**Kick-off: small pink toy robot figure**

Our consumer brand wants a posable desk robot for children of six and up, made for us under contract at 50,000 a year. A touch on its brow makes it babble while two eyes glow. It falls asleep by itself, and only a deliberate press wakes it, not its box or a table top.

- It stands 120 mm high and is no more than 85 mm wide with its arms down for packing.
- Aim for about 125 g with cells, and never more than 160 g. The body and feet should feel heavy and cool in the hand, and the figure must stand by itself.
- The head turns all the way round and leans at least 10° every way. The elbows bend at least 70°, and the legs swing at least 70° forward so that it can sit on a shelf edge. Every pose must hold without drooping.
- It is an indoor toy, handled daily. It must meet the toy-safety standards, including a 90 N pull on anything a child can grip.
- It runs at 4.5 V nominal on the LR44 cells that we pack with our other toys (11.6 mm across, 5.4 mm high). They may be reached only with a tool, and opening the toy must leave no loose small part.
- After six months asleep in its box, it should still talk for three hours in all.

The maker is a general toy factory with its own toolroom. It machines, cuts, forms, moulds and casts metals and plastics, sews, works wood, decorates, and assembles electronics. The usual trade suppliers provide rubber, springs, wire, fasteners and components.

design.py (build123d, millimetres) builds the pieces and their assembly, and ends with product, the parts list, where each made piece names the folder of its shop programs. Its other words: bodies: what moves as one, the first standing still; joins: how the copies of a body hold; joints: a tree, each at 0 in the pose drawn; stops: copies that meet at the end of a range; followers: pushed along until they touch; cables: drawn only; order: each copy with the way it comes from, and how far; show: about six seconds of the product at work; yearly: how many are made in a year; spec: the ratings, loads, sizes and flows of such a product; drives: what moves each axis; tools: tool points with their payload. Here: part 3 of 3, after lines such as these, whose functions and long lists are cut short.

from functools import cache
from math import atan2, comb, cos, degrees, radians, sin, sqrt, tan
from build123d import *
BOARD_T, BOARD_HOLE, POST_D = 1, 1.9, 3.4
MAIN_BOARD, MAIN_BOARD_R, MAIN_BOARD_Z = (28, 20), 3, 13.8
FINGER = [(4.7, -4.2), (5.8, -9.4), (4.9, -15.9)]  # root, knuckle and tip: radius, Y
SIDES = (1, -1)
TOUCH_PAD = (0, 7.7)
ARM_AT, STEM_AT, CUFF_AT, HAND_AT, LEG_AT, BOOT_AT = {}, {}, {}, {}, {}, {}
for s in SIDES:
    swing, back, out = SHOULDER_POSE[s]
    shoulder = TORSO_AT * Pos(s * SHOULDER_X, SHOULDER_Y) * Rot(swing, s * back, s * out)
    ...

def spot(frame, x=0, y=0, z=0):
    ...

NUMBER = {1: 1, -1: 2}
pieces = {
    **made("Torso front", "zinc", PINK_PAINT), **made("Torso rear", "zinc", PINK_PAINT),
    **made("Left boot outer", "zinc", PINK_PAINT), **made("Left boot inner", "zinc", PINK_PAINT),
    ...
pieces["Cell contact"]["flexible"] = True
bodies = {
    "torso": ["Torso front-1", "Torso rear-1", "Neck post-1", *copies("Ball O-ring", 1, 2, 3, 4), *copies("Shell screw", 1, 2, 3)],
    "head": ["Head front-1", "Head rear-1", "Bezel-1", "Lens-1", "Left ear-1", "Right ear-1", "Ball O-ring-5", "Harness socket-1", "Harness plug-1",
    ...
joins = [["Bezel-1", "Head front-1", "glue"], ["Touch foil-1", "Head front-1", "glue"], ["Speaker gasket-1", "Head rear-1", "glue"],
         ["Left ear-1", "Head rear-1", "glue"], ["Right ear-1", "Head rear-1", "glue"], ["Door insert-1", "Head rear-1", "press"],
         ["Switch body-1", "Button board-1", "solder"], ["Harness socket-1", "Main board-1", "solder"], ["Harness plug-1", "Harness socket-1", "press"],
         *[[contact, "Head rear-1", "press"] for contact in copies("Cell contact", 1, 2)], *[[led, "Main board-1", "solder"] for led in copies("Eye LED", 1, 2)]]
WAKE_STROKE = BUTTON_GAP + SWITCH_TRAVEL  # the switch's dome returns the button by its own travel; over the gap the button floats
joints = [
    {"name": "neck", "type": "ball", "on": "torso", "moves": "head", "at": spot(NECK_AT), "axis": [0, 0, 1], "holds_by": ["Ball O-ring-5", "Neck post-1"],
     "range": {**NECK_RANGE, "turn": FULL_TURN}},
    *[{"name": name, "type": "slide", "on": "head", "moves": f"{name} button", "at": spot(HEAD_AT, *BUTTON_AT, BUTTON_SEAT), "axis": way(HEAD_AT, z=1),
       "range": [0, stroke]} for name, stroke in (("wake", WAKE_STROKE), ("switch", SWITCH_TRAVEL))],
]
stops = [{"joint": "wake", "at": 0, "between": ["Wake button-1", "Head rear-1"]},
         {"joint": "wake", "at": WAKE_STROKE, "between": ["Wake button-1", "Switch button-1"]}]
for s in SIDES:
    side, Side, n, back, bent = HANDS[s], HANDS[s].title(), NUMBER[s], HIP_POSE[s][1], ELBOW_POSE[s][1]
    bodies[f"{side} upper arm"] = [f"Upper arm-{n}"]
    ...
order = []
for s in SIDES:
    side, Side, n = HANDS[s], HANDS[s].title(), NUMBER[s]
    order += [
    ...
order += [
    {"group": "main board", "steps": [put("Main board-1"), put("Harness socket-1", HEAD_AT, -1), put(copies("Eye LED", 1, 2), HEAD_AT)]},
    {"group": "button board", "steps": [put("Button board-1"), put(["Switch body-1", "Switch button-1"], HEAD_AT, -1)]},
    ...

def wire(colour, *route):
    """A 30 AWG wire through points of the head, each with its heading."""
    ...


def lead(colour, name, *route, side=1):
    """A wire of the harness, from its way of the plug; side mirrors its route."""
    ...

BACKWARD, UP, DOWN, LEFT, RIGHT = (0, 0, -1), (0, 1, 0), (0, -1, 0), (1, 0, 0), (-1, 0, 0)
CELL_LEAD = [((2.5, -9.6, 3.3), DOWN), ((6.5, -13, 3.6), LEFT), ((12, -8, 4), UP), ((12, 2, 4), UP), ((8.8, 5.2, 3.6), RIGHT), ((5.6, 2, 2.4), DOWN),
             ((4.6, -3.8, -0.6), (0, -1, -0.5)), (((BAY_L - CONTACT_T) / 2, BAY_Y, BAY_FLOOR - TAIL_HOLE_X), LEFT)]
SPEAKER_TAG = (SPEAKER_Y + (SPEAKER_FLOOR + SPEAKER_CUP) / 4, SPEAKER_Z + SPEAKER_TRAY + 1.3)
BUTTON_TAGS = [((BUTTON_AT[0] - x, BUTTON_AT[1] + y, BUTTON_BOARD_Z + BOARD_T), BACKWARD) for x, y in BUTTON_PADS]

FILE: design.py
cables = [
    lead("red", "plus", *CELL_LEAD), lead("black", "minus", *CELL_LEAD, side=-1),
    lead("yellow", "speaker+", ((-0.5, -3.2, 3.3), UP), ((-0.7, 4, 3.8), UP), ((-6, 9.4, 5.5), RIGHT), ((-9.2, 12.4, 5.5), UP), ((-6, 15.6, 4.6), LEFT),
         ((-2.6, 15.4, 3), (1, 0, -0.8)), ((1, *SPEAKER_TAG), BACKWARD)),
    lead("white", "speaker-", ((-1.5, -3.2, 3.3), UP), ((-1.7, 3.6, 3), UP), ((-6, 8, 2.2), RIGHT), ((-9.6, 11.4, 1.8), UP), ((-6.4, 14.8, 1.4), LEFT),
         ((-1, *SPEAKER_TAG), BACKWARD)),
    lead("green", "wake return", ((0.5, -3.2, 3.3), UP), ((0.9, 6, 5.6), UP), ((6.5, 12, 6.8), LEFT), ((12.4, 8.6, 5), (0.3, -1, -0.7)), BUTTON_TAGS[0]),
    lead("grey", "wake", ((1.5, -3.2, 3.3), UP), ((2.2, 5.5, 4), UP), ((7.5, 10.4, 4.2), LEFT), ((16.6, 6.5, 2), (0.4, -1, -0.8)), BUTTON_TAGS[1]),
    wire("blue", ((*TOUCH_PAD, MAIN_BOARD_Z - BOARD_T), BACKWARD), ((0, 14, 7), (0, 1, -0.4)), ((0, 21.9, 5), UP)),
]

show = [
    {"move": {"wake": WAKE_STROKE}, "seconds": 0.3}, {"move": {"wake": 0}, "seconds": 0.2}, {"light": True, "seconds": 0.4},
    {"move": {"neck.turn": 35, "neck.tilt": 10, "left shoulder.turn": -95, "left elbow.tilt": -35, "left wrist": 90, "right hip.turn": -50}, "seconds": 1.2},
    {"move": {"neck.tilt": 0, "left elbow.tilt": -5, "left wrist": 180, "right shoulder.turn": 20, "right elbow.lean": 30, "right wrist": -120,
              "right hip.turn": 0}, "seconds": 1},
    {"move": {"neck.turn": -25, "neck.lean": 6, "left elbow.tilt": -35, "left shoulder.lean": 15, "left hip.turn": 20, "right elbow.lean": -10}, "seconds": 1},
    {"move": {"neck.lean": 0, "left shoulder.lean": 0, "left hip.turn": 0, "left hip.lean": 25, "left ankle": 25,
              "right hip.lean": 20, "right ankle": 20}, "seconds": 1},
    {"move": {name: 0 for name in ("neck.turn", "left shoulder.turn", "left elbow.tilt", "left wrist", "right shoulder.turn", "right elbow.lean", "right wrist",
                                   "left hip.lean", "right hip.lean", "left ankle", "right ankle")}, "seconds": 1.3},
]

product = {
    "name": "Bubble poseable toy robot",
    "yearly": 50000,
    "pieces": pieces,
    "bodies": bodies,
    "joins": joins,
    "joints": joints,
    "stops": stops,
    "followers": [{"joint": "switch", "between": ["Switch button-1", "Wake button-1"], "toward": -1}],
    "drives": [],  # it has no motors
    "tools": [{"on": f"Hand back-{NUMBER[s]}", "at": spot(HAND_AT[s], y=FINGER[-1][1]), "payload_kg": 0} for s in SIDES],
    "cables": cables,
    "order": order,
    "show": show,
    "spec": {"size": [None, None, 120], "grams": 125, "volts": 4.5},
}
